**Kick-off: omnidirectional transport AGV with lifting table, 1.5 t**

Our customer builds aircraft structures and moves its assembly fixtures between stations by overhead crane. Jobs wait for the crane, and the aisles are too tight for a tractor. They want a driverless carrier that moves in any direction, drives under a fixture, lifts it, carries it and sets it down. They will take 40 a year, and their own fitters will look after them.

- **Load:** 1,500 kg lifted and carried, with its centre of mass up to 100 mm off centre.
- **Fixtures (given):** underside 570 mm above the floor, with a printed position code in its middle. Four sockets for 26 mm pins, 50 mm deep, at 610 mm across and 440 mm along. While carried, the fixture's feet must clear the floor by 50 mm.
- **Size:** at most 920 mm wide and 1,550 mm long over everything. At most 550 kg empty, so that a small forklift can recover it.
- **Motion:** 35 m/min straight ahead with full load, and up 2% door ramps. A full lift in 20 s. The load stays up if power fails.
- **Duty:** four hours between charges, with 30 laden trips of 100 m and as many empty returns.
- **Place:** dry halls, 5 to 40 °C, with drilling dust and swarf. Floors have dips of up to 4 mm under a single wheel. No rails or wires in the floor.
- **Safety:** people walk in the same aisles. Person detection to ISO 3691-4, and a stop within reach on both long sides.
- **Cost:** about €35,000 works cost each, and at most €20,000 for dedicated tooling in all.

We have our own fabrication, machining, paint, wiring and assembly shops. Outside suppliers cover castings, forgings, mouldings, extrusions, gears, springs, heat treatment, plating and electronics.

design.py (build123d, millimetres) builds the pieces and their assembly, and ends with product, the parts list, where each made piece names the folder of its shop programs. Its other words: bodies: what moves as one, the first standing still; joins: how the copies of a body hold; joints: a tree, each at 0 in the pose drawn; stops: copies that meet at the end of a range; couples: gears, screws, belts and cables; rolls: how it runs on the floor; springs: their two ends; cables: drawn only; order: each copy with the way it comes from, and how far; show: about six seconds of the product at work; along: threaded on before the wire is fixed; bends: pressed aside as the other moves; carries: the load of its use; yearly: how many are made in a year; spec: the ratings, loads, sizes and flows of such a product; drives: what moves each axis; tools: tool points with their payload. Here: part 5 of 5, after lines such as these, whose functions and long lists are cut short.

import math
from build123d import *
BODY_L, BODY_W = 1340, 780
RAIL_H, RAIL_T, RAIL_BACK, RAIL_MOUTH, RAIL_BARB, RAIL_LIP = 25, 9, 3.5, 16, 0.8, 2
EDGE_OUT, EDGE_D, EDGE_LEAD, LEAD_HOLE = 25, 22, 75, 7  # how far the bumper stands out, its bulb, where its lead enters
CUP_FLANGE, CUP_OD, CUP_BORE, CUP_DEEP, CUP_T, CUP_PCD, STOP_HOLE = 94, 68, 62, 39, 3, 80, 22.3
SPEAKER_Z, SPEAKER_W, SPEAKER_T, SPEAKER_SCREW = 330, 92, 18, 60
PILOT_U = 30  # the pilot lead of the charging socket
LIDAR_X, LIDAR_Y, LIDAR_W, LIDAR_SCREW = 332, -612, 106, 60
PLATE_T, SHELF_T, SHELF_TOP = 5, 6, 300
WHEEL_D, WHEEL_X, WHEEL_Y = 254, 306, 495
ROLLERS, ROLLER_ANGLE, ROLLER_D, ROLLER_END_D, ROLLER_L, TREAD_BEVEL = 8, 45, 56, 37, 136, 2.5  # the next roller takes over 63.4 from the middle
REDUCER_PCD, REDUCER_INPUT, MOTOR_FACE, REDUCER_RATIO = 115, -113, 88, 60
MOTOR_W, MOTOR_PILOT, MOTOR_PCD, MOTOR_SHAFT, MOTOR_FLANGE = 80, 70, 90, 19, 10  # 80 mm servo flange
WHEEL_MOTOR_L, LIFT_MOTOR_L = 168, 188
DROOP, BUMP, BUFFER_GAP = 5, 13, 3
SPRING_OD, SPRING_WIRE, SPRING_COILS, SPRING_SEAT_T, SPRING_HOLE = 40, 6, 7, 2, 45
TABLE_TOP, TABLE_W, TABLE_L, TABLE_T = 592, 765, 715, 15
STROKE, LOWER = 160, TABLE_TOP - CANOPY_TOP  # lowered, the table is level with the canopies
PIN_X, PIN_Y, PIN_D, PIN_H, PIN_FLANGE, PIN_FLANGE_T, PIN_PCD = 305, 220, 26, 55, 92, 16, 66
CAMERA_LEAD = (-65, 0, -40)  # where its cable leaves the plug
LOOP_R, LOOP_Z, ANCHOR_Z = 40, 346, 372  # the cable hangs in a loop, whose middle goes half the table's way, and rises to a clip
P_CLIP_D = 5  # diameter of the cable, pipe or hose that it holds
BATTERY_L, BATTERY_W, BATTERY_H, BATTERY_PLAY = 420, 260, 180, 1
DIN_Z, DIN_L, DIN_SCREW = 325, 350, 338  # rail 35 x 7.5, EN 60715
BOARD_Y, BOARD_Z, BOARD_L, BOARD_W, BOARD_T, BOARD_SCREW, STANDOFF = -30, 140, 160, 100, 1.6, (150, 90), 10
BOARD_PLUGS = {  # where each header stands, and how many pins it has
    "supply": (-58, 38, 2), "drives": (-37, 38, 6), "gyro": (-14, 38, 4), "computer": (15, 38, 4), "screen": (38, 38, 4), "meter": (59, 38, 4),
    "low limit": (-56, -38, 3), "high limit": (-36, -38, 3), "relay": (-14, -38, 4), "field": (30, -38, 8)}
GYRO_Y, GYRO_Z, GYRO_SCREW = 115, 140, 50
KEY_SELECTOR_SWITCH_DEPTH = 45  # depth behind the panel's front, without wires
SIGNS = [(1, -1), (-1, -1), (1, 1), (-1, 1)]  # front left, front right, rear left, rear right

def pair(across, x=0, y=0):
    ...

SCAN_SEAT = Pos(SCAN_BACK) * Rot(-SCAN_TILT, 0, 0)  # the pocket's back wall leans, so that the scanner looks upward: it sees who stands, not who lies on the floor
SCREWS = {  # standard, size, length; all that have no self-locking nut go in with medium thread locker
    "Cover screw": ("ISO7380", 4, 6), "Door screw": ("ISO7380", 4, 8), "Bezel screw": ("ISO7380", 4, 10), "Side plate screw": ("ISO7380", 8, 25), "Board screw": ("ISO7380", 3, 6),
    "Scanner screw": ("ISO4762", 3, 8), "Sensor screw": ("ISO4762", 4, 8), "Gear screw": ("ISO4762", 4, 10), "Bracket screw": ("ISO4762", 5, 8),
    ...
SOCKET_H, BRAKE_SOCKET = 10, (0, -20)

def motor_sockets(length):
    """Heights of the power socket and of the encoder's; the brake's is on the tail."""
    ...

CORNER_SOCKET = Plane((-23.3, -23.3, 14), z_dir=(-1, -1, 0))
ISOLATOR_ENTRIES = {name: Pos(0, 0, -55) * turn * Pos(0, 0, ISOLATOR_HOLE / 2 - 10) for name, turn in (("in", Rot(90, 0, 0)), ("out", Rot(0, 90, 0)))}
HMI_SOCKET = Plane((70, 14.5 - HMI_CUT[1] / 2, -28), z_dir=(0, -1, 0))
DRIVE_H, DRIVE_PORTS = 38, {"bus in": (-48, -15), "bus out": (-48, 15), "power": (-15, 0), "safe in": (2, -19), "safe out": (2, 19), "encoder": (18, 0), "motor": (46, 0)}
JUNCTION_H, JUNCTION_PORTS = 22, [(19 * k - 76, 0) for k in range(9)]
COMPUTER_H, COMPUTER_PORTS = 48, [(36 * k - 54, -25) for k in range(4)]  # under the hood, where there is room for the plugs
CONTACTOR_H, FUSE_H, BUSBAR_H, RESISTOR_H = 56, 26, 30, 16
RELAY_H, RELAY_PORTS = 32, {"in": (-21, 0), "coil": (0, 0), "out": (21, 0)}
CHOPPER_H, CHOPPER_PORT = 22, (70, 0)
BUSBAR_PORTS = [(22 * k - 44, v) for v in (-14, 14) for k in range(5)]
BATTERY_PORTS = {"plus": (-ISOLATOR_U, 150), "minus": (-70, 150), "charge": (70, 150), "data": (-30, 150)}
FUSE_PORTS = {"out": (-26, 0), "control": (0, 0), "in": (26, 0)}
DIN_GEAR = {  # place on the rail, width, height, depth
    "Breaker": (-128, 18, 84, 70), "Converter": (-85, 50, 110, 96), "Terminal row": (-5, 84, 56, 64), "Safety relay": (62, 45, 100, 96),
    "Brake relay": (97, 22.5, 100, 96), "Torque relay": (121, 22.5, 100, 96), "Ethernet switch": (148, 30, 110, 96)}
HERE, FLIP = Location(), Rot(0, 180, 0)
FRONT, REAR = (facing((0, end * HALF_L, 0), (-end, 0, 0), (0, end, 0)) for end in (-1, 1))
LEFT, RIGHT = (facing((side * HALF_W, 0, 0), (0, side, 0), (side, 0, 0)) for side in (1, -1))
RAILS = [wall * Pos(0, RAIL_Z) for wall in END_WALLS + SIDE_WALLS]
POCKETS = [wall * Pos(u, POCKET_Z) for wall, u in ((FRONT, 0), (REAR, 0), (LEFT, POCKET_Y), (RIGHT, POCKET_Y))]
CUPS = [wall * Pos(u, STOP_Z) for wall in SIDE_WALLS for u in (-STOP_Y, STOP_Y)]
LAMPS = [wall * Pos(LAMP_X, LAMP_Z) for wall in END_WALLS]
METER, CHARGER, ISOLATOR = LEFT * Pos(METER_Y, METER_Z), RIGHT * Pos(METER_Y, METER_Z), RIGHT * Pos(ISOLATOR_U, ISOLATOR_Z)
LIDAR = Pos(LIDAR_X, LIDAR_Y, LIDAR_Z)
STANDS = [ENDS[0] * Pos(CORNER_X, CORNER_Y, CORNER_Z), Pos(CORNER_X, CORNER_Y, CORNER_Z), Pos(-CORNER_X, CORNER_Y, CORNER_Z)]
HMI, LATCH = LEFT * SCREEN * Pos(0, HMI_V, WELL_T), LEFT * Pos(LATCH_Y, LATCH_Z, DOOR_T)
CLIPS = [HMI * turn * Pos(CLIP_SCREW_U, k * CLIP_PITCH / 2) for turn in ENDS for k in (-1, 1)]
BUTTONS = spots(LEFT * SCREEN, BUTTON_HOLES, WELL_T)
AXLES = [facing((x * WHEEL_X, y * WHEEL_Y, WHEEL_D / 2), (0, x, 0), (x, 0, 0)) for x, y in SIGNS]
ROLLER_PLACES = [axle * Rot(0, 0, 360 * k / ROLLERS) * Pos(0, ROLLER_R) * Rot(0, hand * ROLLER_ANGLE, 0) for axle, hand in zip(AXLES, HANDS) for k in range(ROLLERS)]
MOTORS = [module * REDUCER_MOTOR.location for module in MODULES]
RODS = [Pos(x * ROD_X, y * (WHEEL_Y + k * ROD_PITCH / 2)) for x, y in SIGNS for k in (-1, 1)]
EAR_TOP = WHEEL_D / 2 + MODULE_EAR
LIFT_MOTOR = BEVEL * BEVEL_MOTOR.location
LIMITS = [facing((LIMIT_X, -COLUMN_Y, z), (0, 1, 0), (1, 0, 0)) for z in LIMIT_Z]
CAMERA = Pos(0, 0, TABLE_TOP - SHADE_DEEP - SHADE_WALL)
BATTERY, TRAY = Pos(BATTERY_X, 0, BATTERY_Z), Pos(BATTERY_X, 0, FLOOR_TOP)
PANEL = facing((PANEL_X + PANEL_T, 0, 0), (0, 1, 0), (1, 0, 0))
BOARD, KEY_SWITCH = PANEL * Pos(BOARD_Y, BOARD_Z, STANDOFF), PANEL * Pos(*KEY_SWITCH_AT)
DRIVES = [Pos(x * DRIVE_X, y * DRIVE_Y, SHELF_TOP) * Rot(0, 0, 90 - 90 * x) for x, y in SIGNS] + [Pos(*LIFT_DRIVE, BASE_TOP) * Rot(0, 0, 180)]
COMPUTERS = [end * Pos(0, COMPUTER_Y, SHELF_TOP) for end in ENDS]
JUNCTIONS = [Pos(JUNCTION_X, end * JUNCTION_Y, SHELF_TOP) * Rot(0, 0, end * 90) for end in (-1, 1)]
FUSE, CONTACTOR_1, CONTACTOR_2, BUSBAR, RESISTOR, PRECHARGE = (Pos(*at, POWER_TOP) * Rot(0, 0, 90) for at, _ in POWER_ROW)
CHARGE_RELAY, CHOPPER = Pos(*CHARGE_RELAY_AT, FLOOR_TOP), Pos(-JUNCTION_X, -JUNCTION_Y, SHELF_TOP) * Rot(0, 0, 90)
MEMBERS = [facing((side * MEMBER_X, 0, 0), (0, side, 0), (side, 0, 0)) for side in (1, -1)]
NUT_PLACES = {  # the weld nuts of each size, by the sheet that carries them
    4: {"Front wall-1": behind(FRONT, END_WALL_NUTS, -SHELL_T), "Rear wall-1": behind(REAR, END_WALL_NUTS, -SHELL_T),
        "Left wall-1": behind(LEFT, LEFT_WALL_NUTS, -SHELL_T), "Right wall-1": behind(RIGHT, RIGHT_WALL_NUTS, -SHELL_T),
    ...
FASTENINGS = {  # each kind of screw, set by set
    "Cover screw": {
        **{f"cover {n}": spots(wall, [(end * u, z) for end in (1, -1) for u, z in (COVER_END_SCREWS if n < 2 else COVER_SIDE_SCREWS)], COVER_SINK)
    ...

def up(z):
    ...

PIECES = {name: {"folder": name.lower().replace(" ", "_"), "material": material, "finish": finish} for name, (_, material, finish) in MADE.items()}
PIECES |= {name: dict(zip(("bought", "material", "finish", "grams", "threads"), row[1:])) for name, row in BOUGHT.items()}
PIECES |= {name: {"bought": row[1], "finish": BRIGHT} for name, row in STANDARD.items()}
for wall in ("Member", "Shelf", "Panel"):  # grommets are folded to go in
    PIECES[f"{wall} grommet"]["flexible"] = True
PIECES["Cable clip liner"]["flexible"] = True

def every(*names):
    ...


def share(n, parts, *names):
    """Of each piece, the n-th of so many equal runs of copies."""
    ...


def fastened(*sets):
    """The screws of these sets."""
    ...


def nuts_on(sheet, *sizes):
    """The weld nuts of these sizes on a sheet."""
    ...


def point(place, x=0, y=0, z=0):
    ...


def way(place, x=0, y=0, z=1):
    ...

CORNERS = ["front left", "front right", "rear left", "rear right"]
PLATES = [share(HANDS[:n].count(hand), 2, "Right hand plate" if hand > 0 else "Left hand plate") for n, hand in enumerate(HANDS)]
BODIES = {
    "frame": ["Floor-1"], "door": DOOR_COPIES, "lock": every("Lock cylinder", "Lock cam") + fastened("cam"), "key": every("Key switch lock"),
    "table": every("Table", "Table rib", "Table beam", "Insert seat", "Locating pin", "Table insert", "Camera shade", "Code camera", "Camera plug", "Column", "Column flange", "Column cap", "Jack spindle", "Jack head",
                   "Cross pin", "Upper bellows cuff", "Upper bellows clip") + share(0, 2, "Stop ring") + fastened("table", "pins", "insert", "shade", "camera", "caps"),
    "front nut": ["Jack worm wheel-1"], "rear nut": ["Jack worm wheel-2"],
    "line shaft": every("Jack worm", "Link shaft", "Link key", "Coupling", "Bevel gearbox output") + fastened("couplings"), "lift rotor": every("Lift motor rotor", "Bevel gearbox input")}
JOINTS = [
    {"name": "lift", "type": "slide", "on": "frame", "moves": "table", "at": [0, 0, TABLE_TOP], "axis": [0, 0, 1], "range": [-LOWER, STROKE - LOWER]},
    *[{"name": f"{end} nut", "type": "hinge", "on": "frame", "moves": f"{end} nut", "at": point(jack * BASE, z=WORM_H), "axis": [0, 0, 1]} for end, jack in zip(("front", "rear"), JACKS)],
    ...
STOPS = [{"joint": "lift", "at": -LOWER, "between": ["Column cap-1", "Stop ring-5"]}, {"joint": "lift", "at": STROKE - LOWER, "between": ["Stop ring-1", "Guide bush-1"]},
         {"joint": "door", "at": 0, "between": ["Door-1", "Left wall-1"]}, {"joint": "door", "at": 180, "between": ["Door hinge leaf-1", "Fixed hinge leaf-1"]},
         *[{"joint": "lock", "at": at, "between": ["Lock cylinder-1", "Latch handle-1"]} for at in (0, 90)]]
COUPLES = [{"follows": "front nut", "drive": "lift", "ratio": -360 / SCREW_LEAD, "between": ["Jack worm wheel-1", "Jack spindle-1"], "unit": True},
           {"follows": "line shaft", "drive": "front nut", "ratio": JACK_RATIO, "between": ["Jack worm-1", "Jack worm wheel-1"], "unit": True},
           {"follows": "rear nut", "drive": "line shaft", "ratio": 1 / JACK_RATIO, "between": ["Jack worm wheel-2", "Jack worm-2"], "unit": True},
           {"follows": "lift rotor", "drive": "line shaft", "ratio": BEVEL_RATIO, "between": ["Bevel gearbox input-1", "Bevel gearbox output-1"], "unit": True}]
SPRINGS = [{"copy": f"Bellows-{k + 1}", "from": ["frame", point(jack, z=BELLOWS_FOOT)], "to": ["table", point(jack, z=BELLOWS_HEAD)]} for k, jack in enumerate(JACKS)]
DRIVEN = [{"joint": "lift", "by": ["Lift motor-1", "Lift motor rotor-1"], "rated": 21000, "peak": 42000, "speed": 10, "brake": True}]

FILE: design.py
JOINS = [[a, b, "weld"] for a, others in {  # MIG fillets on the frame, TIG on the shell
    "Floor-1": every("Bulkhead", "Side member", "Front wall", "Rear wall", "Left wall", "Right wall") + share(0, 2, "Bumper block"),
    "Bulkhead-1": ["Bumper block-5", "Bumper block-8"], "Bulkhead-2": ["Bumper block-6", "Bumper block-7"],
    "Shelf-1": ["Bulkhead-1", "Front wall-1", *every("Side member")], "Shelf-2": ["Bulkhead-2", "Rear wall-1", *every("Side member")],
    "Side member-1": every("Lift bearer"), "Side member-2": every("Lift bearer"), "Switchgear ledge-1": ["Side member-2", "Bulkhead-1", "Right wall-1"],
    "Front wall-1": [*share(0, 2, "End seat"), "Guard tab-1", "Left wall-1", "Right wall-1"], "Rear wall-1": [*share(1, 2, "End seat"), "Guard tab-3", "Guard tab-5", "Left wall-1", "Right wall-1"],
    "Left wall-1": [*share(0, 2, "Side seat"), "Guard tab-4"], "Right wall-1": [*share(1, 2, "Side seat"), "Guard tab-2", "Guard tab-6"],
    "Riser-1": ["Front deck-1", "Riser back-1", "Canopy-1"], "Riser-2": ["Rear deck-1", "Riser back-2", "Canopy-2"],
    "Screen well-1": ["Door-1", *every("Well cheek")], "Table-1": every("Table rib", "Table beam", "Insert seat")}.items() for b in others]
JOINS += [[nut, sheet, "weld"] for size, sheets in NUT_PLACES.items() for sheet in sheets for nut in nuts_on(sheet, size)]  # projection welds
JOINS += [[edge, rail, "snap"] for edge, rail in zip(every("End contact edge", "Side contact edge"), every("End rail", "Side rail"))]
JOINS += [[f"{name}-1", "Mounting rail-1", "snap"] for name in DIN_GEAR]
JOINS += [[ring_, "Floor-1", "glue"] for ring_ in share(1, 2, "Stop ring")] + [["Deck grommet-1", "Middle deck-1", "glue"]]
JOINS += [["Base dowel-1", "Lift bearer-1", "press"], ["Base dowel-2", "Lift bearer-3", "press"]]
JOINS += [[piece, f"Guide bush-{k + 1}", "press"] for k in range(4) for piece in share(k, 4, "Guide liner", "Guide wiper")]
JOINS += [[flange, column, "press"] for flange, column in zip(every("Column flange"), every("Column"))]
JOINS += [[f"Cross pin-{k}", f"Jack head-{k}", "press"] for k in (1, 2)]
JOINS += [[f"{end} bellows cuff-{k}", f"{other}-{k}", kind] for k in (1, 2) for end, seat in (("Lower", "Jack case"), ("Upper", "Jack head"))
          for other, kind in ((seat, "press"), (f"{end} bellows clip", "clamp"))]  # each cuff is stretched over its neck
JOINS += [["Key switch contacts-1", "Key switch-1", "clamp"]]  # the carrier of the contact blocks is clamped on the barrel
JOINS += [[f"Lamp lens-{k}", f"Lamp-{k}", "glue"] for k in (1, 2)]
JOINS += [[front, "Touch panel-1", "glue"] for front in every("Touch panel keys", "Touch panel display")]

for n, (corner, axle) in enumerate(zip(CORNERS, AXLES)):
    module, wheel, rotor = f"{corner} module", f"{corner} wheel", f"{corner} rotor"
    BODIES[module] = share(n, 4, "Module plate", "Rod bush", "Bearing housing", "Taper bearing cup", "Shaft seal", "Reducer", "Wheel motor") + share(n, 8, "Spring seat") + fastened(f"reducer {n}", f"motor {n}")
    BODIES[wheel] = share(n, 4, "Spindle", "Taper bearing cone", "Lock washer", "Lock nut", "Reducer key", "Wheel key", "Reducer output", "Wheel hub", "Hub cap", "Roller shaft", "Thrust bearing",
                          "Roller bolt", "Hub dowel") + PLATES[n] + fastened(f"hub {n}", f"plate {n} 0", f"plate {n} 1")
    BODIES[rotor] = share(n, 4, "Wheel motor rotor", "Reducer input")
    JOINTS += [{"name": f"{corner} suspension", "type": "slide", "on": "frame", "moves": module, "at": point(RODS[2 * n], z=WHEEL_D / 2), "axis": [0, 0, 1], "range": [-DROOP, BUMP]},
               {"name": wheel, "type": "hinge", "on": module, "moves": wheel, "at": point(axle), "axis": [1, 0, 0]},
               {"name": rotor, "type": "hinge", "on": module, "moves": rotor, "at": point(MOTORS[n]), "axis": [0, 0, 1]}]
    STOPS += [{"joint": f"{corner} suspension", "at": at, "between": [f"Module plate-{n + 1}", stop]} for at, stop in ((-DROOP, f"Rebound ring-{2 * n + 1}"), (BUMP, f"Shelf-{n // 2 + 1}"))]
    COUPLES.append({"follows": rotor, "drive": wheel, "ratio": REDUCER_RATIO, "between": share(n, 4, "Reducer input", "Reducer output"), "unit": True})
    SPRINGS += [{"copy": f"Spring-{k + 1}", "from": [module, point(RODS[k], z=EAR_TOP + SPRING_SEAT_T)], "to": ["frame", point(RODS[k], z=SHELF_TOP - SPRING_SEAT_T)]} for k in (2 * n, 2 * n + 1)]
    DRIVEN.append({"joint": wheel, "by": share(n, 4, "Wheel motor", "Wheel motor rotor"), "rated": 129, "peak": 258, "speed": 300, "brake": True})
    JOINS += [[piece, f"Module plate-{n + 1}", "press"] for piece in share(n, 4, "Rod bush", "Bearing housing")]
    JOINS += [[piece, f"Bearing housing-{n + 1}", "press"] for piece in share(n, 4, "Taper bearing cup", "Shaft seal")]
    JOINS += [[piece, f"Spindle-{n + 1}", "press"] for piece in share(n, 4, "Taper bearing cone")]
    JOINS += [[piece, f"Wheel hub-{n + 1}", "press"] for piece in share(n, 4, "Hub dowel")]
    JOINS += [[piece, f"Rod keeper-{n + 1}", "glue"] for piece in share(n, 4, "Rebound ring")]
for k, place in enumerate(ROLLER_PLACES):
    roller = f"roller {k + 1}"
    BODIES[roller] = share(k, len(ROLLER_PLACES), "Roller core", "Roller tyre", "Needle bearing", "Roller seal")
    JOINTS.append({"name": roller, "type": "hinge", "on": f"{CORNERS[k // ROLLERS]} wheel", "moves": roller, "at": point(place), "axis": way(place)})
    JOINS += [[piece, BODIES[roller][0], "overmould" if "tyre" in piece else "press"] for piece in BODIES[roller][1:]]


# ================================================================ order of assembly
ABOVE, BELOW = [0, 0, 1], [0, 0, -1]


def put(copies, side=ABOVE, travel=400):
    return {"put": [copies] if isinstance(copies, str) else copies, "from": side, "travel": travel}


def steer(copies, *moves):
    return {"put": [copies] if isinstance(copies, str) else copies, "path": [list(move) for move in moves]}


def scaled(direction, length):
    return [round(c * length, 2) for c in direction]


def drive_in(*sets):
    """Screws go in along their own axes, those that point one way in one step."""
    steps = {}
    for kind, groups in FASTENINGS.items():
        places = [(name, place) for name, group in groups.items() for place in group]
        for k, (name, place) in enumerate(places):
            if name in sets:
                steps.setdefault((*way(place), SCREWS[kind][2] + 4), []).append(f"{kind}-{k + 1}")
    return [put(copies, list(key[:3]), key[3]) for key, copies in steps.items()]


def bench(name, first, *steps):
    """A group that is built aside."""
    return {"group": name, "steps": [{"put": [first] if isinstance(first, str) else first}, *steps]}


def frame_steps():
    walls = [("Left wall-1", LEFT, share(0, 2, "Side seat") + ["Guard tab-4"]), ("Right wall-1", RIGHT, share(1, 2, "Side seat") + ["Guard tab-2", "Guard tab-6"]),
             ("Front wall-1", FRONT, share(0, 2, "End seat") + ["Guard tab-1"]), ("Rear wall-1", REAR, share(1, 2, "End seat") + ["Guard tab-3", "Guard tab-5"])]
    steps = [{"put": ["Floor-1"]}, put(every("Bulkhead")), put(every("Bumper block")), put(every("Shelf")), put(every("Side member")), put(every("Lift bearer")), put("Switchgear ledge-1", way(RIGHT), 120)]
    for wall, place, lugs in walls:
        steps += [bench(wall[:-2].lower(), wall, put(lugs + nuts_on(wall, 4, 5), way(place, z=-1), 40), steer(nuts_on(wall, 6), (0, 0, -3), scaled(way(place), -40))),
                  put("@" + wall[:-2].lower(), way(place), 80)]
    return steps + [put(share(k, 2, "Member grommet"), way(member, z=-1), 20) for k, member in enumerate(MEMBERS)] + [
        put(every("Shelf grommet"), ABOVE, 120), put(every("Base dowel"), ABOVE, 200), put(share(1, 2, "Stop ring")),
        put("Speaker-1", way(FRONT), 20), steer(fastened("speaker"), (0, 40, 0), (0, 0, 120)),
        *[steer(copies, (0, 0, 80), scaled(way(LEFT), 420)) for copies in ("Earth strap-1", fastened("earth strap"))]]


def module_steps(n):
    out, inward, bushes = way(AXLES[n]), way(AXLES[n], z=-1), share(n, 4, "Rod bush")
    outer, inner = (share(2 * n + k, 8, "Taper bearing cup", "Taper bearing cone") for k in (0, 1))
    module = bench(f"{CORNERS[n]} module", f"Module plate-{n + 1}", put(bushes[::2], BELOW, 30), put(bushes[1::2], ABOVE, 30), put(f"Bearing housing-{n + 1}", inward, 140),
                   put(outer, out, 40), put(f"Shaft seal-{n + 1}", out, 20), put(f"Spindle-{n + 1}", out, 200), put(inner, inward, 100),
                   put(f"Lock washer-{n + 1}", inward, 80), put(f"Lock nut-{n + 1}", inward, 80),
                   put(share(n, 4, "Reducer key", "Wheel key"), ABOVE, 20), put(share(n, 4, "Reducer", "Reducer output", "Reducer input"), inward, 70), *drive_in(f"reducer {n}"))
    return [steer(share(n, 4, "Rebound ring"), (0, 0, 20), scaled(out, 250)), steer(f"Buffer-{n + 1}", (0, 0, -50), scaled(out, 250)),
            module, steer(f"@{CORNERS[n]} module", scaled(out, 80), (0, 6 * SIGNS[n][1], -22), scaled(out, 320))]

def suspension_steps():
    """Rods, seats and free springs drop in from above, in plain sight. The upper yoke finds its place on the rods, and its screws draw the springs down."""
    return [*[steer(f"Rod keeper-{n + 1}", (0, 0, 30), scaled(way(axle), 250)) for n, axle in enumerate(AXLES)], *drive_in("lower yokes"),
            *[step for n in range(4) for step in module_steps(n)], put(every("Guide rod")),
            *[put(copies, ABOVE, 140) for copies in (share(0, 2, "Spring seat"), every("Spring"), share(1, 2, "Spring seat"), share(1, 2, "Rod keeper"))],
            *drive_in("upper yokes"), *drive_in("keepers")]


def wheel_steps(n):
    out, inward = way(AXLES[n]), way(AXLES[n], z=-1)
    steps, numbers = [], range(n * ROLLERS, (n + 1) * ROLLERS)
    for k in numbers:
        place, (core, tyre, *pressed), thrusts = ROLLER_PLACES[k], BODIES[f"roller {k + 1}"], share(k, len(ROLLER_PLACES), "Thrust bearing")
        ends = [way(place), way(place, z=-1)]
        steps += [bench(f"roller {k + 1}", core, put(tyre, ends[0], 140), *[put(piece, end, 30) for piece, end in zip(pressed, 2 * ends)], put(f"Roller shaft-{k + 1}", ends[0], 140),
                        *[put(piece, end, 20) for piece, end in zip(thrusts, ends)]),
                  put(f"@roller {k + 1}", way(place, y=1, z=0), 70), *drive_in(f"roller {k + 1}")]
    wheel = bench(f"{CORNERS[n]} wheel", f"Wheel hub-{n + 1}", put(share(2 * n, 8, "Hub dowel"), out, 20), put(share(2 * n + 1, 8, "Hub dowel"), inward, 20),
                  put(PLATES[n][0], out, 50), put(PLATES[n][1], inward, 50), *drive_in(f"plate {n} 0", f"plate {n} 1"), *steps)
    return [wheel, put(f"@{CORNERS[n]} wheel", out, 200), put(f"Hub cap-{n + 1}", out, 40), *drive_in(f"hub {n}")]


def control_steps():
    out, back = way(PANEL), way(PANEL, z=-1)
    return [steer("Bus bar block-1", (24, 0, 0), (0, 0, 200)), steer(every("Contactor"), (6, 0, 0), (0, 0, 200)), put(every("Main fuse", "Precharge unit", "Precharge relay")),
            put(fastened("switchgear")), *[steer(copies, (0, 0, 60), (0, -100, 0), scaled(way(RIGHT), 120)) for copies in ("Charge relay-1", fastened("charge relay"))],
            put("Battery tray-1"), put(every("Slide strip")), *drive_in("slides"), put(every("Battery guide")), put(every("Battery strap")), *drive_in("straps"),
            bench("control panel", "Control panel-1", put(every("Panel grommet", "Mounting rail", "Standoff", "Inertial sensor"), out, 50), put("Controller board-1", out, 40),
                  *drive_in("rail", "board", "gyro"), put(every("Standoff nut", "Panel nut"), back, 15)), put("@control panel"), put(fastened("panel")),
            put(every("Key switch", "Key switch lock"), out, 30), put("Key switch nut-1", back, 20), put("Key switch contacts-1", back, 20), steer(every(*DIN_GEAR), scaled(out, 8), (0, 0, 140)),
            bench("limit switches", "Limit bracket-1", put(every("Limit switch"), [1, 0, 0], 30), put(every("Limit switch nut")[::2], [-1, 0, 0], 20), put(every("Limit switch nut")[1::2], [1, 0, 0], 45)),
            put("@limit switches"), *drive_in("limit bracket")]


def lift_steps():
    fore, aft, liners = [0, -1, 0], [0, 1, 0], every("Guide liner")
    front_jack, rear_jack = (share(k, 2, "Jack case", "Jack worm wheel", "Jack thrust bearing", "Jack worm", "Jack spindle") for k in (0, 1))
    line = [put("Coupling-1", fore, 40), put(front_jack, fore, 40), put("Coupling-2", aft, 40), bench("link", "Link shaft-1", put(every("Link key"), ABOVE, 10)),
            put("@link", aft, 40), put("Coupling-3", aft, 40), put(rear_jack, aft, 40)]
    guides = [step for k in range(4) for step in (bench(f"guide {k + 1}", f"Guide bush-{k + 1}", put(liners[2 * k], BELOW, 35), put(liners[2 * k + 1], ABOVE, 40), put(f"Guide wiper-{k + 1}", ABOVE, 15)),
                                                  put(f"@guide {k + 1}", ABOVE, 30))]
    return [bench("lift", "Lift base-1", *guides, *drive_in("guides"),
                  bench("anchor", "Cable anchor-1", put(every("Cable clip", "Cable clip liner"), fore, 20), put("Cable clip washer-1", fore, 10), *drive_in("cable clip")), put("@anchor", ABOVE, 20), *drive_in("anchor"),
                  bench("drive line", every("Bevel gearbox", "Bevel gearbox output", "Bevel gearbox input"), *line, *drive_in("couplings")), put("@drive line", ABOVE, 140), *drive_in("jacks", "bevel"),
                  put(every("Shaft guard", "Coupling guard"), ABOVE, 140), *drive_in("shaft guards"),
                  put(every("Lift motor", "Lift motor rotor"), way(LIFT_MOTOR), 60), *drive_in("motor 4"), put("Servo drive-5", ABOVE, 60), *drive_in("lift drive"),
                  *[step for k in range(1, 5) for step in (bench(f"column {k}", f"Column-{k}", put(f"Column flange-{k}", ABOVE, 30)), put(f"@column {k}"))],
                  put(share(0, 2, "Stop ring"), BELOW, 30), put(every("Column cap"), BELOW, 30), *drive_in("caps"),
                  put(every("Lower bellows clip"), ABOVE, 220), put(every("Bellows", "Lower bellows cuff", "Upper bellows cuff"), ABOVE, 220), put(every("Upper bellows clip"), ABOVE, 60), put(every("Jack head"), ABOVE, 60),
                  put(every("Cross pin"), [1, 0, 0], 50)),
            put("@lift"), *drive_in("base")]


def battery_steps():
    """Through the hatch, with everything else in place."""
    out = way(RIGHT)
    return [put("Battery-1", out, 560), steer("Battery chock-1", (0, 0, 30), scaled(out, 140)), steer(fastened("chock"), (0, 0, 30), scaled(out, 140)), put(every("Battery hatch", "Fuse hatch"), out, 20), *drive_in("hatch")]


def fitting_steps():
    steps = [put([*every("Servo drive")[:4], *every("Navigation computer", "Wireless client", "Junction box", "Braking chopper")], ABOVE, 150), *drive_in("shelf gear")]
    for n, place in enumerate(POCKETS):
        steps += [bench(f"pocket {n + 1}", f"Scanner pocket-{n + 1}", steer(share(n, 4, "Scanner", "Scanner hood"), scaled(way(place * SCAN_SEAT), 12), scaled(way(place), 100)), *drive_in(f"scanner {n}")),
                  put(f"@pocket {n + 1}", way(place), 120), *drive_in(f"pocket {n}")]
    for n, place in enumerate(CUPS):
        inward = way(place, z=-1)
        steps += [bench(f"stop {n + 1}", f"Stop cup-{n + 1}", put(share(n, 4, "Stop button", "Stop button head"), way(place), 70), put(f"Stop button nut-{n + 1}", inward, 20), put(f"Stop button contacts-{n + 1}", inward, 20)),
                  put(f"@stop {n + 1}", way(place), 110), *drive_in(f"cup {n}")]
    steps += [put(share(n, 2, "Lamp", "Lamp lens"), way(place), 20) for n, place in enumerate(LAMPS)]
    steps += [put("Battery meter-1", way(LEFT), 60), put(every("Charging socket", "Charging socket flap", "Isolator"), way(RIGHT), 90),
              *drive_in("lamp 0", "lamp 1", "meter", "charger", "isolator"),
              bench("lidar", "Lidar seat-1", steer(nuts_on("Lidar seat-1", 4), (-10, 0, 0), (0, 0, -20)), put(every("Lidar base", "Lidar housing", "Lidar window", "Lidar cap"), ABOVE, 20), *drive_in("lidar")), put("@lidar", ABOVE, 150), *drive_in("lidar seat")]
    for n, sensor in enumerate((share(0, 2, "Corner scanner", "Corner scanner head"), share(1, 2, "Corner scanner", "Corner scanner head"), ["Antenna-1"])):
        steps += [bench(f"corner {n + 1}", f"Corner stand-{n + 1}", put(sensor, ABOVE, 20), *drive_in(f"corner {n}")), put(f"@corner {n + 1}", ABOVE, 150)]
    return steps + drive_in("stands")


def top_steps():
    steps = [bench("middle deck", "Middle deck-1", steer("Deck grommet-1", (50, 0, 0), (0, 0, 10))), put("@middle deck", ABOVE, 200)]
    for k, (end, deck) in enumerate(((-1, "Front deck-1"), (1, "Rear deck-1"))):
        steps += [bench(f"hood {k + 1}", deck, put(f"Riser-{k + 1}", ABOVE, 20), put(f"Riser back-{k + 1}", ABOVE, 80), put(f"Canopy-{k + 1}", ABOVE, 20)),
                  steer(f"@hood {k + 1}", (0, 0, 66), (0, 500 * end, 0))]
    return steps + [
        put(every("Deck washer"), ABOVE, 10), *drive_in("decks"),
        bench("table", "Table-1", put("Insert seat-1", BELOW, 20), put(every("Table rib"), BELOW, 20), put(every("Table beam"), BELOW, 45),
              put(every("Locating pin"), ABOVE, 20), *drive_in("pins"),
              bench("insert", "Table insert-1", put("Camera shade-1", BELOW, 20), put(every("Code camera", "Camera plug"), BELOW, 20), *drive_in("shade", "camera")), put("@insert", ABOVE, 120), *drive_in("insert")),
        put("@table", ABOVE, 130), *drive_in("table")]


def door_steps():
    out, facing_, back = way(LEFT), way(HMI), way(HMI, z=-1)
    door = bench("door", "Door-1", put(nuts_on("Door-1", 5), way(LEFT, z=-1), 10),
                 bench("well", "Screen well-1", put(nuts_on("Screen well-1", 4), back, 10), put("Well cheek-1", [0, -1, 0], 20), put("Well cheek-2", [0, 1, 0], 20)), put("@well", way(LEFT, z=-1), 20),
                 put("Screen plate-1", out, 100), put(every("Touch panel", "Touch panel keys", "Touch panel display", "Push button"), facing_, 130), put(every("Push button nut"), back, 60),
                 *[steer(clip, scaled(way(place, x=1, z=0), 4), scaled(back, 60)) for clip, place in zip(every("Touch panel clip"), CLIPS)], put(fastened("clips"), back, 60),
                 put(every("Latch handle", "Lock cylinder"), out, 20), put(every("Fixed hinge leaf", "Door hinge leaf"), out, 20),
                 *drive_in("screen plate", "latch", "door leaves"))
    return [door, put("@door", out, 150), *drive_in("wall leaves"), *[steer(copy, scaled(out, -40), (0, 0, 250)) for copy in ["Lock cam-1", *fastened("cam")]]]


def closing_steps():
    covers = {"Left wheel cover-1": (1, -1), "Left wheel cover-2": (-1, 1), "Right wheel cover-1": (-1, -1), "Right wheel cover-2": (1, 1),
              "Corner guard-1": (-1, -1), "Corner guard-2": (1, 1), "Corner guard-3": (-1, 1)}
    steps = [put(cover, [x, y, 0], 60) for cover, (x, y) in covers.items()] + drive_in(*[f"cover {n}" for n in range(4)])
    steps += [put(tie, [x, y, 0], 60) for tie, (x, y) in zip(every("Rail corner"), SIGNS)] + drive_in("ties")
    for n, (rail, edge) in enumerate(zip(every("End rail", "Side rail"), every("End contact edge", "Side contact edge"))):
        steps += [put(rail, way(RAILS[n]), 40), *drive_in(f"rail {n}", f"rail ends {n}"), put(edge, way(RAILS[n]), 40)]
    return steps


ORDER = [*frame_steps(), *suspension_steps(),
         put(every("Wheel motor", "Wheel motor rotor"), ABOVE, 240), *drive_in(*[f"motor {n}" for n in range(4)]), *[step for n in range(4) for step in wheel_steps(n)],
         *control_steps(), *lift_steps(), *fitting_steps(), *door_steps(), *top_steps(), *closing_steps(), *battery_steps()]


# ================================================================ electrics
# Rails. The 48 V floats: neither pole is tied to the frame, and nothing aboard is on mains. The earth strap meets the frame in its screw's bare thread.
#   48 V, 150 A fuse: battery > isolator > main fuse > contactor 1 > contactor 2 > distribution block; 25 mm2. For a second before contactor 2
#     closes, the precharge relay (1 A fuse) lays the resistor across it. Mirror contacts on all three bar a restart if one has welded.
#     What the motors give in braking goes to the battery or, above 60 V, to the chopper (40 A fuse): 440 J from full speed, laden.
#   48 V, 15 A fuse: main fuse > breaker > converter, ahead of the contactors.
#   Charging, 30 A fuse: socket > charge relay > the battery's charge port. The socket is dead until the charger's own 24 V pilot pulls the
#     relay in. On its way the pilot is looped through an input of the safety controller, which then keeps the drives off.
#   24 V, 10 A: converter > fused terminal row > safety controller, controller board, switch, computer, WLAN client, both junction boxes and
#     the drives' logic. The switch feeds the camera through a high-flex Ethernet cable, which rolls in a loop of eight diameters' radius.
#   24 V for the wheel brakes, 4 A fuse: terminal row > both NO paths of the brake relay in series > a lead of its own to each brake (0.5 A).
#   24 V for the lift brake, 1 A fuse: terminal row > two NO paths of the torque relay in series > the brake (0.5 A). A diode and a 33 V
#     Zener diode behind each relay take up the coils' energy.
# Motors: each of the five has a servo drive (25 A, 60 A peak) on a two-core 6 mm2 lead from a 40 A fuse of the distribution block. The motor
#   cable carries the phases (20 A wheel, 25 A lift); the encoder has a shielded cable of its own. One bus cable runs from the controller board
#   through all five drives, with CAN and the enable pair. The logic's 24 V enters at its far end and ends at the first drive, short of the board.
# Stop circuit: the four stop buttons (two NC contacts each), the four contact edges and the scanners' safety outputs reach the safety controller
#   through the junction boxes and the terminal row. It holds both relays and the contactors. The torque relay's other two NO paths feed both
#   channels of safe torque off, through the safety cable that links the drives; that cable brings their encoder outputs back.
#   Each relay's NC path goes back to an input of its own. If one stays open after a stop, the contactors drop and nothing restarts.
#   Scanner field: the drives are told to brake; after 0.5 s both relays drop, whatever they did. The carrier goes on when the field is clear.
#   The fields rise away from the body and pass over a person who lies on the floor, whom only the contact edges find.
#   Stop button or contact edge: both relays and both contactors drop at once, until the reset button is pressed.
#   The safety controller picks the scanners' fields from the wheels' speeds; it grants the computer the narrow docking fields only under 0.1 m/s.
#   The table is lowered only while the fields are clear. The three buttons beside the screen are start, reset and brake release; all three are
#   inputs of the safety controller (10 mA). The key switch behind the door, read on both contacts, drops the torque relay and bars a start. Only
#   then does a fresh press of the release pull the brake relay in, while it is held, under 0.3 m/s and with no stop pressed. The lift brake stays on.
# Sensors and signals: lidar > computer (Ethernet); camera, computer, WLAN client and safety controller > switch; inertial sensor (CAN), touch panel,
#   battery meter and computer (RS-485), limit switches and relay state (opto inputs), lamps and speaker (switched outputs) > controller board.
# No fan: the drives and the chopper give their heat to the shelves, and air passes from the floor's windows to the covers' slots.
# Apart from the single cores on the 48 V switchgear, each cable holds all the leads of its unit. Straight plugs, lugs and cable ties are left out
BEND = 3.1  # radius, in diameters
PLUG = SOCKET_H - 6  # a plug's seat in its socket
RED, POWER, MOTOR_LEAD, ENCODER_LEAD, DATA, SENSOR, CONTROL = (f"{colour} rubber" for colour in ("red", "black", "#e07018", "#2f9a48", "#6a3d9a", "#d8b400", "grey"))


def on_top(place, at, height):
    return place * Pos(*at, height + PLUG)


def on_side(place, plane, at=(0, 0)):
    return on_top(place * plane.location, at, 0)


def drive_port(n, name):
    return on_top(DRIVES[n], DRIVE_PORTS[name], DRIVE_H)


def motor_port(n, which):
    height = motor_sockets(LIFT_MOTOR_L if n == 4 else WHEEL_MOTOR_L)[which]
    return on_side([*MOTORS, LIFT_MOTOR][n], Plane.ZX.offset(MOTOR_W / 2), (height, 0))


def brake_port(n):
    return on_top([*MOTORS, LIFT_MOTOR][n], BRAKE_SOCKET, LIFT_MOTOR_L if n == 4 else WHEEL_MOTOR_L)


def relay_port(relay, name):
    return on_top(relay, RELAY_PORTS[name], RELAY_H)


def battery_port(name):
    return on_side(BATTERY, Plane.ZY.offset(BATTERY_L / 2), BATTERY_PORTS[name][::-1])


def bus_port(k):
    return on_top(BUSBAR, BUSBAR_PORTS[k], BUSBAR_H)


def junction_port(n, k):
    return on_top(JUNCTIONS[n], JUNCTION_PORTS[k], JUNCTION_H)


def computer_port(n, k):
    return on_top(COMPUTERS[n], COMPUTER_PORTS[k], COMPUTER_H)


def board_port(name):
    return BOARD * Pos(*BOARD_PLUGS[name][:2], BOARD_T)


def gear_port(name, along=0, step=0, top=False):
    middle, _, height, _ = DIN_GEAR[name]
    side = 1 if top else -1
    return PANEL * Pos(middle + along, DIN_Z + side * (height / 2 - 6), 22 + 18 * step) * Rot(-90 * side, 0, 0)


def terminal(k):
    return gear_port("Terminal row", 11 * (k % 7) - 33, k // 14, k % 14 > 6)


def stud(contactor, side):
    return contactor * Pos(14 * side, 0, CONTACTOR_H + 14)


def stud_lug(contactor, side):
    return contactor * Pos(18 * side, 0, CONTACTOR_H + 6) * Rot(0, 90 * side, 0)


def coil_and_mirror(contactor):
    return on_side(contactor, Plane.XZ.offset(25), (0, 24))


def fuse_port(name):
    return on_top(FUSE, FUSE_PORTS[name], FUSE_H)


def back_of(place, depth, x=0, y=0):
    return place * Pos(x, y, -depth) * FLIP


def stop_port(n):
    return back_of(CUPS[n], CUP_DEEP + 47)


def scanner_port(n):
    return back_of(POCKETS[n] * SCAN_SEAT, PLUG)


def edge_port(n):
    return back_of(RAILS[n], -RAIL_BACK, EDGE_LEAD)


def lidar_port(side):
    return on_side(LIDAR, Plane.ZY.offset(LIDAR_W / 2), (33, 14 * side))


def button_port(k, side):
    return back_of(BUTTONS[k], 18, y=2.5 * side)


def cable(d, finish, start, end, route, body="frame", carried=1, radii=()):
    """A cable from one socket to another. Its route lists the corners: x, y or z and the coordinate that a run reaches (the far socket's, if
    none is given); o or i and a length in front of the first or the far socket. Up to the corner counted by carried, it moves with body.
    radii: those of its first corners, where it bends more gently than it must."""
    corners = [start.position]
    for run in route.split():
        here = list(corners[-1])
        if run[0] in "oi":
            here = ((start if run[0] == "o" else end) * Pos(0, 0, float(run[1:]))).position
        else:
            axis = "xyz".index(run[0])
            here[axis] = float(run[1:]) if run[1:] else list(end.position)[axis]
        corners.append(Vector(*here))
    corners.append(end.position)
    ways = [(b - a).normalized() for a, b in zip(corners, corners[1:])]
    stations = [(0, corners[0], ways[0])]
    for k, (corner, before, after) in enumerate(zip(corners[1:], ways, ways[1:])):
        reach = (radii[k] if k < len(radii) else BEND * d) * math.tan(math.radians(before.get_angle(after)) / 2)
        stations += [(k + 1, corner - before * reach, before), (k + 1, corner + after * reach, after)]
    stations.append((len(corners), corners[-1], ways[-1]))
    stations = [now for now, following in zip(stations, stations[1:]) if (following[1] - now[1]).length > 1] + stations[-1:]
    return {"d": d, "finish": finish, "through": [[body if k < carried else "frame", [round(c, 1) for c in at], [round(c, 3) for c in heading]] for k, at, heading in stations]}


CABLES = [
    # 48 V
    cable(9, RED, stud(CONTACTOR_1, -1), stud(CONTACTOR_2, 1), "z358 y"),
    cable(9, RED, fuse_port("out"), stud(CONTACTOR_1, 1), "z358 y"),
    cable(9, RED, stud(CONTACTOR_2, -1), bus_port(4), "z358 y"),
    cable(9, RED, ISOLATOR * ISOLATOR_ENTRIES["out"], fuse_port("in"), "y"),
    cable(9, RED, battery_port("plus"), ISOLATOR * ISOLATOR_ENTRIES["in"], "x"),
    cable(9, POWER, battery_port("minus"), bus_port(9), "x-335 y-155 x-275 z320 x y"),
    cable(9, POWER, battery_port("charge"), relay_port(CHARGE_RELAY, "in"), "x y"),
    cable(9, POWER, relay_port(CHARGE_RELAY, "out"), back_of(CHARGER, 26 + PLUG), "z y"),
    cable(4, RED, on_top(RESISTOR, pair(36)[0], RESISTOR_H), stud_lug(CONTACTOR_2, 1), "z y-90 x"),
    cable(4, RED, on_top(RESISTOR, pair(36)[1], RESISTOR_H), relay_port(PRECHARGE, "in"), "z395 x-345 y x"),
    cable(4, RED, relay_port(PRECHARGE, "out"), stud_lug(CONTACTOR_2, -1), "z y-190 x"),
    cable(7, POWER, bus_port(3), on_top(CHOPPER, CHOPPER_PORT, CHOPPER_H), "z355 x-380 y-380 x y"),
    # motors and encoders
    cable(9, MOTOR_LEAD, motor_port(0, 0), drive_port(0, "motor"), "x190 y z400 x", "front left module"),
    cable(9, MOTOR_LEAD, motor_port(1, 0), drive_port(1, "motor"), "x-190 y z400 x", "front right module"),
    cable(9, MOTOR_LEAD, motor_port(2, 0), drive_port(2, "motor"), "x190 y z400 x", "rear left module"),
    cable(9, MOTOR_LEAD, motor_port(3, 0), drive_port(3, "motor"), "x-190 y z400 x", "rear right module"),
    cable(9, MOTOR_LEAD, motor_port(4, 0), drive_port(4, "motor"), "y75 z390 x-235 y x"),
    cable(6, ENCODER_LEAD, motor_port(0, 1), drive_port(0, "encoder"), "x145 y-455 x y", "front left module"),
    cable(6, ENCODER_LEAD, motor_port(1, 1), drive_port(1, "encoder"), "x-145 y-455 x y", "front right module"),
    cable(6, ENCODER_LEAD, motor_port(2, 1), drive_port(2, "encoder"), "x145 y455 x y", "rear left module"),
    cable(6, ENCODER_LEAD, motor_port(3, 1), drive_port(3, "encoder"), "x-145 y455 x y", "rear right module"),
    cable(6, ENCODER_LEAD, motor_port(4, 1), drive_port(4, "encoder"), "y70 x z355 y"),
    # brakes; the leads come down beside the motors, which rise with the suspension
    cable(4, POWER, brake_port(0), gear_port("Brake relay", -4, 2, True), "z445 y-440 x80 z390 y x", "front left module", 2),
    cable(4, POWER, brake_port(1), gear_port("Brake relay", -4, 3, True), "z430 y-395 z395 x80 y x", "front right module", 2),
    cable(4, POWER, brake_port(2), gear_port("Brake relay", 4, 2, True), "z425 y455 z385 x260 y145 x y", "rear left module", 2),
    cable(4, POWER, brake_port(3), gear_port("Brake relay", 4, 3, True), "z430 y440 x80 z390 y x", "rear right module", 2),
    cable(4, POWER, brake_port(4), gear_port("Torque relay", 4, 0), "x-240 z365 x135 z240 x y"),
    # distribution block to the drives
    cable(9, POWER, bus_port(2), drive_port(4, "power"), "z390 y55 z330 x-270 z390 x y"),
    cable(9, POWER, bus_port(1), drive_port(0, "power"), "z390 y-540 x-255 y-350 x y"),
    cable(9, POWER, bus_port(0), drive_port(1, "power"), "z380 y-545 x-130 y x"),
    cable(9, POWER, bus_port(6), drive_port(2, "power"), "z370 y20 z310 x-270 z390 y350 x y"),
    cable(9, POWER, bus_port(5), drive_port(3, "power"), "z380 y65 z320 x-270 z380 y350 x y"),
    # the loops under the table and at the door
    cable(P_CLIP_D, POWER, CAMERA * Pos(CAMERA_LEAD) * FLIP, gear_port("Ethernet switch", 0, 0, True), f"z{LOOP_Z - LOOP_R} y{2 * LOOP_R} z395 y x", "table", radii=(LOOP_R, LOOP_R)),
    cable(6, CONTROL, on_side(HMI, HMI_SOCKET), board_port("screen"), "o50 y258 x374 z320 y322 z x295 y", "door", 4),
    cable(4, CONTROL, button_port(0, -1), gear_port("Safety relay", 10, 3), "o16 y270 x364 z300 y312 z185 x295 y x", "door", 4),
    cable(4, CONTROL, button_port(2, -1), gear_port("Safety relay", -10, 3), "o16 y280 z205 x355 z290 y305 x290 z230 y x", "door", 5),
    cable(3, CONTROL, button_port(1, -1), button_port(0, 1), "o14 i14", "door", 9),
    # 24 V
    cable(5, RED, fuse_port("control"), gear_port("Breaker", 0, 0), "z305 x-230 y-49 x10 z350 x105 z245 y x"),
    cable(5, RED, gear_port("Breaker", 0, 1), gear_port("Converter", -12, 1), "z255 y"),
    cable(5, POWER, bus_port(8), gear_port("Converter", -12, 3), "z335 y-155 x-275 y-190 z230 x y"),
    cable(6, CONTROL, board_port("field"), terminal(4), "x250 y-45 z270 y x"),
    cable(6, CONTROL, gear_port("Converter", 12, 0), terminal(0), "z250 x230 y-115 x y"),
    cable(6, CONTROL, terminal(6), gear_port("Safety relay", -10, 0), "z255 x270 y80 x230 y10 x y"),
    cable(5, CONTROL, terminal(5), gear_port("Ethernet switch", 0, 1), "z265 x250 y z230 x"),
    cable(5, CONTROL, terminal(1), board_port("supply"), "z245 x225 y z"),
    cable(5, CONTROL, terminal(8), computer_port(0, 0), "z390 x155 y-395 z435 x y"),
    cable(5, CONTROL, terminal(12), computer_port(1, 3), "z380 x275 y535 x z420 y"),
    cable(6, CONTROL, terminal(2), drive_port(2, "bus out"), "z260 x275 y295 z370 x y"),
    cable(8, CONTROL, terminal(7), junction_port(0, 0), "z390 y-145 z340 x z390 y"),
    cable(8, CONTROL, terminal(13), junction_port(1, 0), "z390 x135 z340 y175 z390 x y"),
    cable(4, CONTROL, terminal(20), gear_port("Brake relay", -4, 1), "z265 x235 y x"),
    cable(4, CONTROL, terminal(19), gear_port("Torque relay", -4, 2), "z280 x255 z240 y x"),
    # stop circuit
    cable(4, CONTROL, gear_port("Safety relay", 10, 0, True), gear_port("Brake relay", 4, 0, True), "z385 y"),
    cable(4, CONTROL, gear_port("Safety relay", 10, 1, True), gear_port("Torque relay", -4, 1, True), "z385 y"),
    cable(4, CONTROL, back_of(KEY_SWITCH, KEY_SELECTOR_SWITCH_DEPTH, 10, 15), gear_port("Safety relay", -10, 0, True), "x105 z240 y135 x265 y25 z385 x y"),
    cable(5, CONTROL, gear_port("Safety relay", -10, 1, True), terminal(25), "z395 y"),
    cable(5, SENSOR, gear_port("Torque relay", 4, 3, True), drive_port(2, "safe in"), "z390 y160 x y"),
    cable(5, SENSOR, drive_port(2, "safe out"), drive_port(3, "safe in"), "z375 x"),
    cable(5, SENSOR, drive_port(3, "safe out"), drive_port(4, "safe in"), "z370 x-50 y270 x y"),
    cable(5, SENSOR, drive_port(4, "safe out"), drive_port(1, "safe in"), "z375 y-355 x-50 y x"),
    cable(5, SENSOR, drive_port(1, "safe out"), drive_port(0, "safe in"), "z375 x"),
    cable(5, SENSOR, drive_port(0, "safe out"), gear_port("Safety relay", -10, 2, True), "z395 y-180 z360 x155 y z395 x"),

    cable(4, CONTROL, relay_port(PRECHARGE, "coil"), gear_port("Safety relay", 10, 0), "z330 y-145 x-275 z225 x160 y125 z250 x y"),
    cable(4, CONTROL, back_of(CHARGER, 26 + PLUG, PILOT_U), gear_port("Safety relay", 10, 2, True), "x-325 z300 y105 x-55 z395 x255 y x"),
    cable(4, CONTROL, relay_port(CHARGE_RELAY, "coil"), gear_port("Safety relay", 10, 2), "z130 y205 x-270 z180 x y"),
    cable(4, CONTROL, coil_and_mirror(CONTACTOR_1), gear_port("Safety relay", -10, 1), "x-275 y191 z225 x235 y160 x y"),
    cable(4, CONTROL, coil_and_mirror(CONTACTOR_2), gear_port("Safety relay", 10, 1), "x-280 y-125 x-255 y-150 z225 x140 z250 y-125 x175 y x"),
    cable(5, SENSOR, stop_port(0), junction_port(0, 1), "x z370 y"),
    cable(5, SENSOR, stop_port(1), junction_port(1, 1), "x z370 y"),
    cable(5, SENSOR, stop_port(2), junction_port(1, 2), "x-200 y z405 x95 z360 x"),
    cable(5, SENSOR, stop_port(3), junction_port(0, 2), "x-200 y z405 x95 z360 x"),
    cable(4, POWER, edge_port(0), junction_port(0, 3), "y-600 x155 z355 y x"),
    cable(4, POWER, edge_port(1), junction_port(1, 3), "y600 x155 z350 y x"),
    cable(4, POWER, edge_port(2), terminal(3), "x290 y45 z245 x y"),
    cable(4, POWER, edge_port(3), terminal(10), "x-310 y-140 z235 x145 z390 y x"),
    cable(5, SENSOR, scanner_port(0), junction_port(0, 4), "o23 x145 y-605 z390 x y"),
    cable(5, SENSOR, scanner_port(1), junction_port(1, 4), "o23 x145 y605 z355 y x"),
    cable(5, SENSOR, scanner_port(2), terminal(9), "o23 y z275 x245 z375 x"),
    cable(5, SENSOR, scanner_port(3), terminal(11), "o23 y145 x115 z250 y z390 x"),
    cable(5, SENSOR, on_side(STANDS[0], CORNER_SOCKET), junction_port(0, 5), "o14 y-555 x-120 y z415 x105 z350 x"),
    cable(5, SENSOR, on_side(STANDS[1], CORNER_SOCKET), junction_port(1, 5), "o23 z344.5 x210 y x"),
    # lamps, speaker and lidar
    cable(4, POWER, back_of(LAMPS[0], 0), junction_port(0, 6), "y-640 x z365 y"),
    cable(4, POWER, back_of(LAMPS[1], 0), junction_port(1, 6), "y655 z360 x y"),
    cable(5, POWER, back_of(FRONT, 0, 0, SPEAKER_Z + 32), junction_port(0, 7), "y x"),
    cable(5, POWER, lidar_port(-1), junction_port(0, 8), "x215 y x"),
    cable(6, DATA, lidar_port(1), computer_port(0, 1), "x235 z310 y-640 x100 y z435 x"),
    # data
    cable(6, DATA, board_port("drives"), drive_port(0, "bus in"), "x210 z242 y-190 z365 x y"),
    cable(6, DATA, drive_port(0, "bus out"), drive_port(1, "bus in"), "z365 x"),
    cable(6, DATA, drive_port(1, "bus out"), drive_port(4, "bus in"), "z380 y-350 x-105 y x"),
    cable(6, DATA, drive_port(4, "bus out"), drive_port(3, "bus in"), "z365 x-105 y265 x y"),
    cable(6, DATA, drive_port(3, "bus out"), drive_port(2, "bus in"), "z365 x"),
    cable(4, DATA, board_port("gyro"), on_top(PANEL, (GYRO_Y, GYRO_Z), 22), "x210 z y"),
    cable(5, DATA, board_port("computer"), computer_port(0, 2), "x240 y-50 z390 y-485 z425 x y"),
    cable(4, DATA, board_port("meter"), back_of(METER, 32 + PLUG, 20), "x220 z240 y-160 x290 y z"),
    cable(4, DATA, battery_port("data"), back_of(METER, 32 + PLUG, -20), "x-310 z235 y-165 x150 y-135 x290 y z"),
    cable(4, SENSOR, LIMITS[0] * up(36), board_port("low limit"), "x y-190 z x210 y"),
    cable(4, SENSOR, LIMITS[1] * up(36), board_port("high limit"), "x-115 y-220 x215 z y"),
    cable(4, CONTROL, board_port("relay"), gear_port("Safety relay", -10, 2), "x z185 y"),
    cable(6, DATA, gear_port("Ethernet switch", 0, 2), computer_port(0, 3), "z250 y190 x155 z340 y-450 x z425 y"),
    cable(6, DATA, gear_port("Ethernet switch", 0, 3), computer_port(1, 2), "z250 y190 z330 y365 x z385 y"),
    cable(4, DATA, gear_port("Ethernet switch", 0, 1, True), gear_port("Safety relay", 10, 3, True), "z390 y120 x270 y x"),
    cable(4, POWER, on_side(STANDS[2], Plane.YZ.offset(26), (0, 12)), computer_port(1, 0), "x-80 y z415 x")]

product = {
    "name": "Omnidirectional heavy-load transport AGV with lifting table", "yearly": 40,
    "pieces": PIECES, "bodies": BODIES, "joins": JOINS, "joints": JOINTS, "stops": STOPS, "couples": COUPLES, "springs": SPRINGS, "drives": DRIVEN, "cables": CABLES, "order": ORDER,
    "bends": [list(copies) for copies in zip(every("Buffer"), every("Module plate"))],
    "rolls": {"along": [0, -1, 0], "wheels": [[f"{corner} wheel", *share(n, 4, "Roller tyre")] for n, corner in enumerate(CORNERS)]},
    "tools": [{"on": "Table-1", "at": [0, 0, TABLE_TOP], "payload_kg": 1500}],
    "carries": [{"on": every("Locating pin"), "newtons": 14715}],
    "show": [{"move": {"lift": -LOWER}, "seconds": 1.2}, {"move": {"roll": 600}, "seconds": 1.6}, {"move": {"lift": STROKE - LOWER}, "seconds": 1.6},
             {"move": {"roll": 0}, "seconds": 1.6}, {"move": {"lift": 0}, "seconds": 0.6}],
    "spec": {"size": [BODY_W + 2 * EDGE_OUT, BODY_L + 2 * EDGE_OUT, TABLE_TOP + PIN_H], "grams": 490000, "volts": 48, "watts": 4200}}
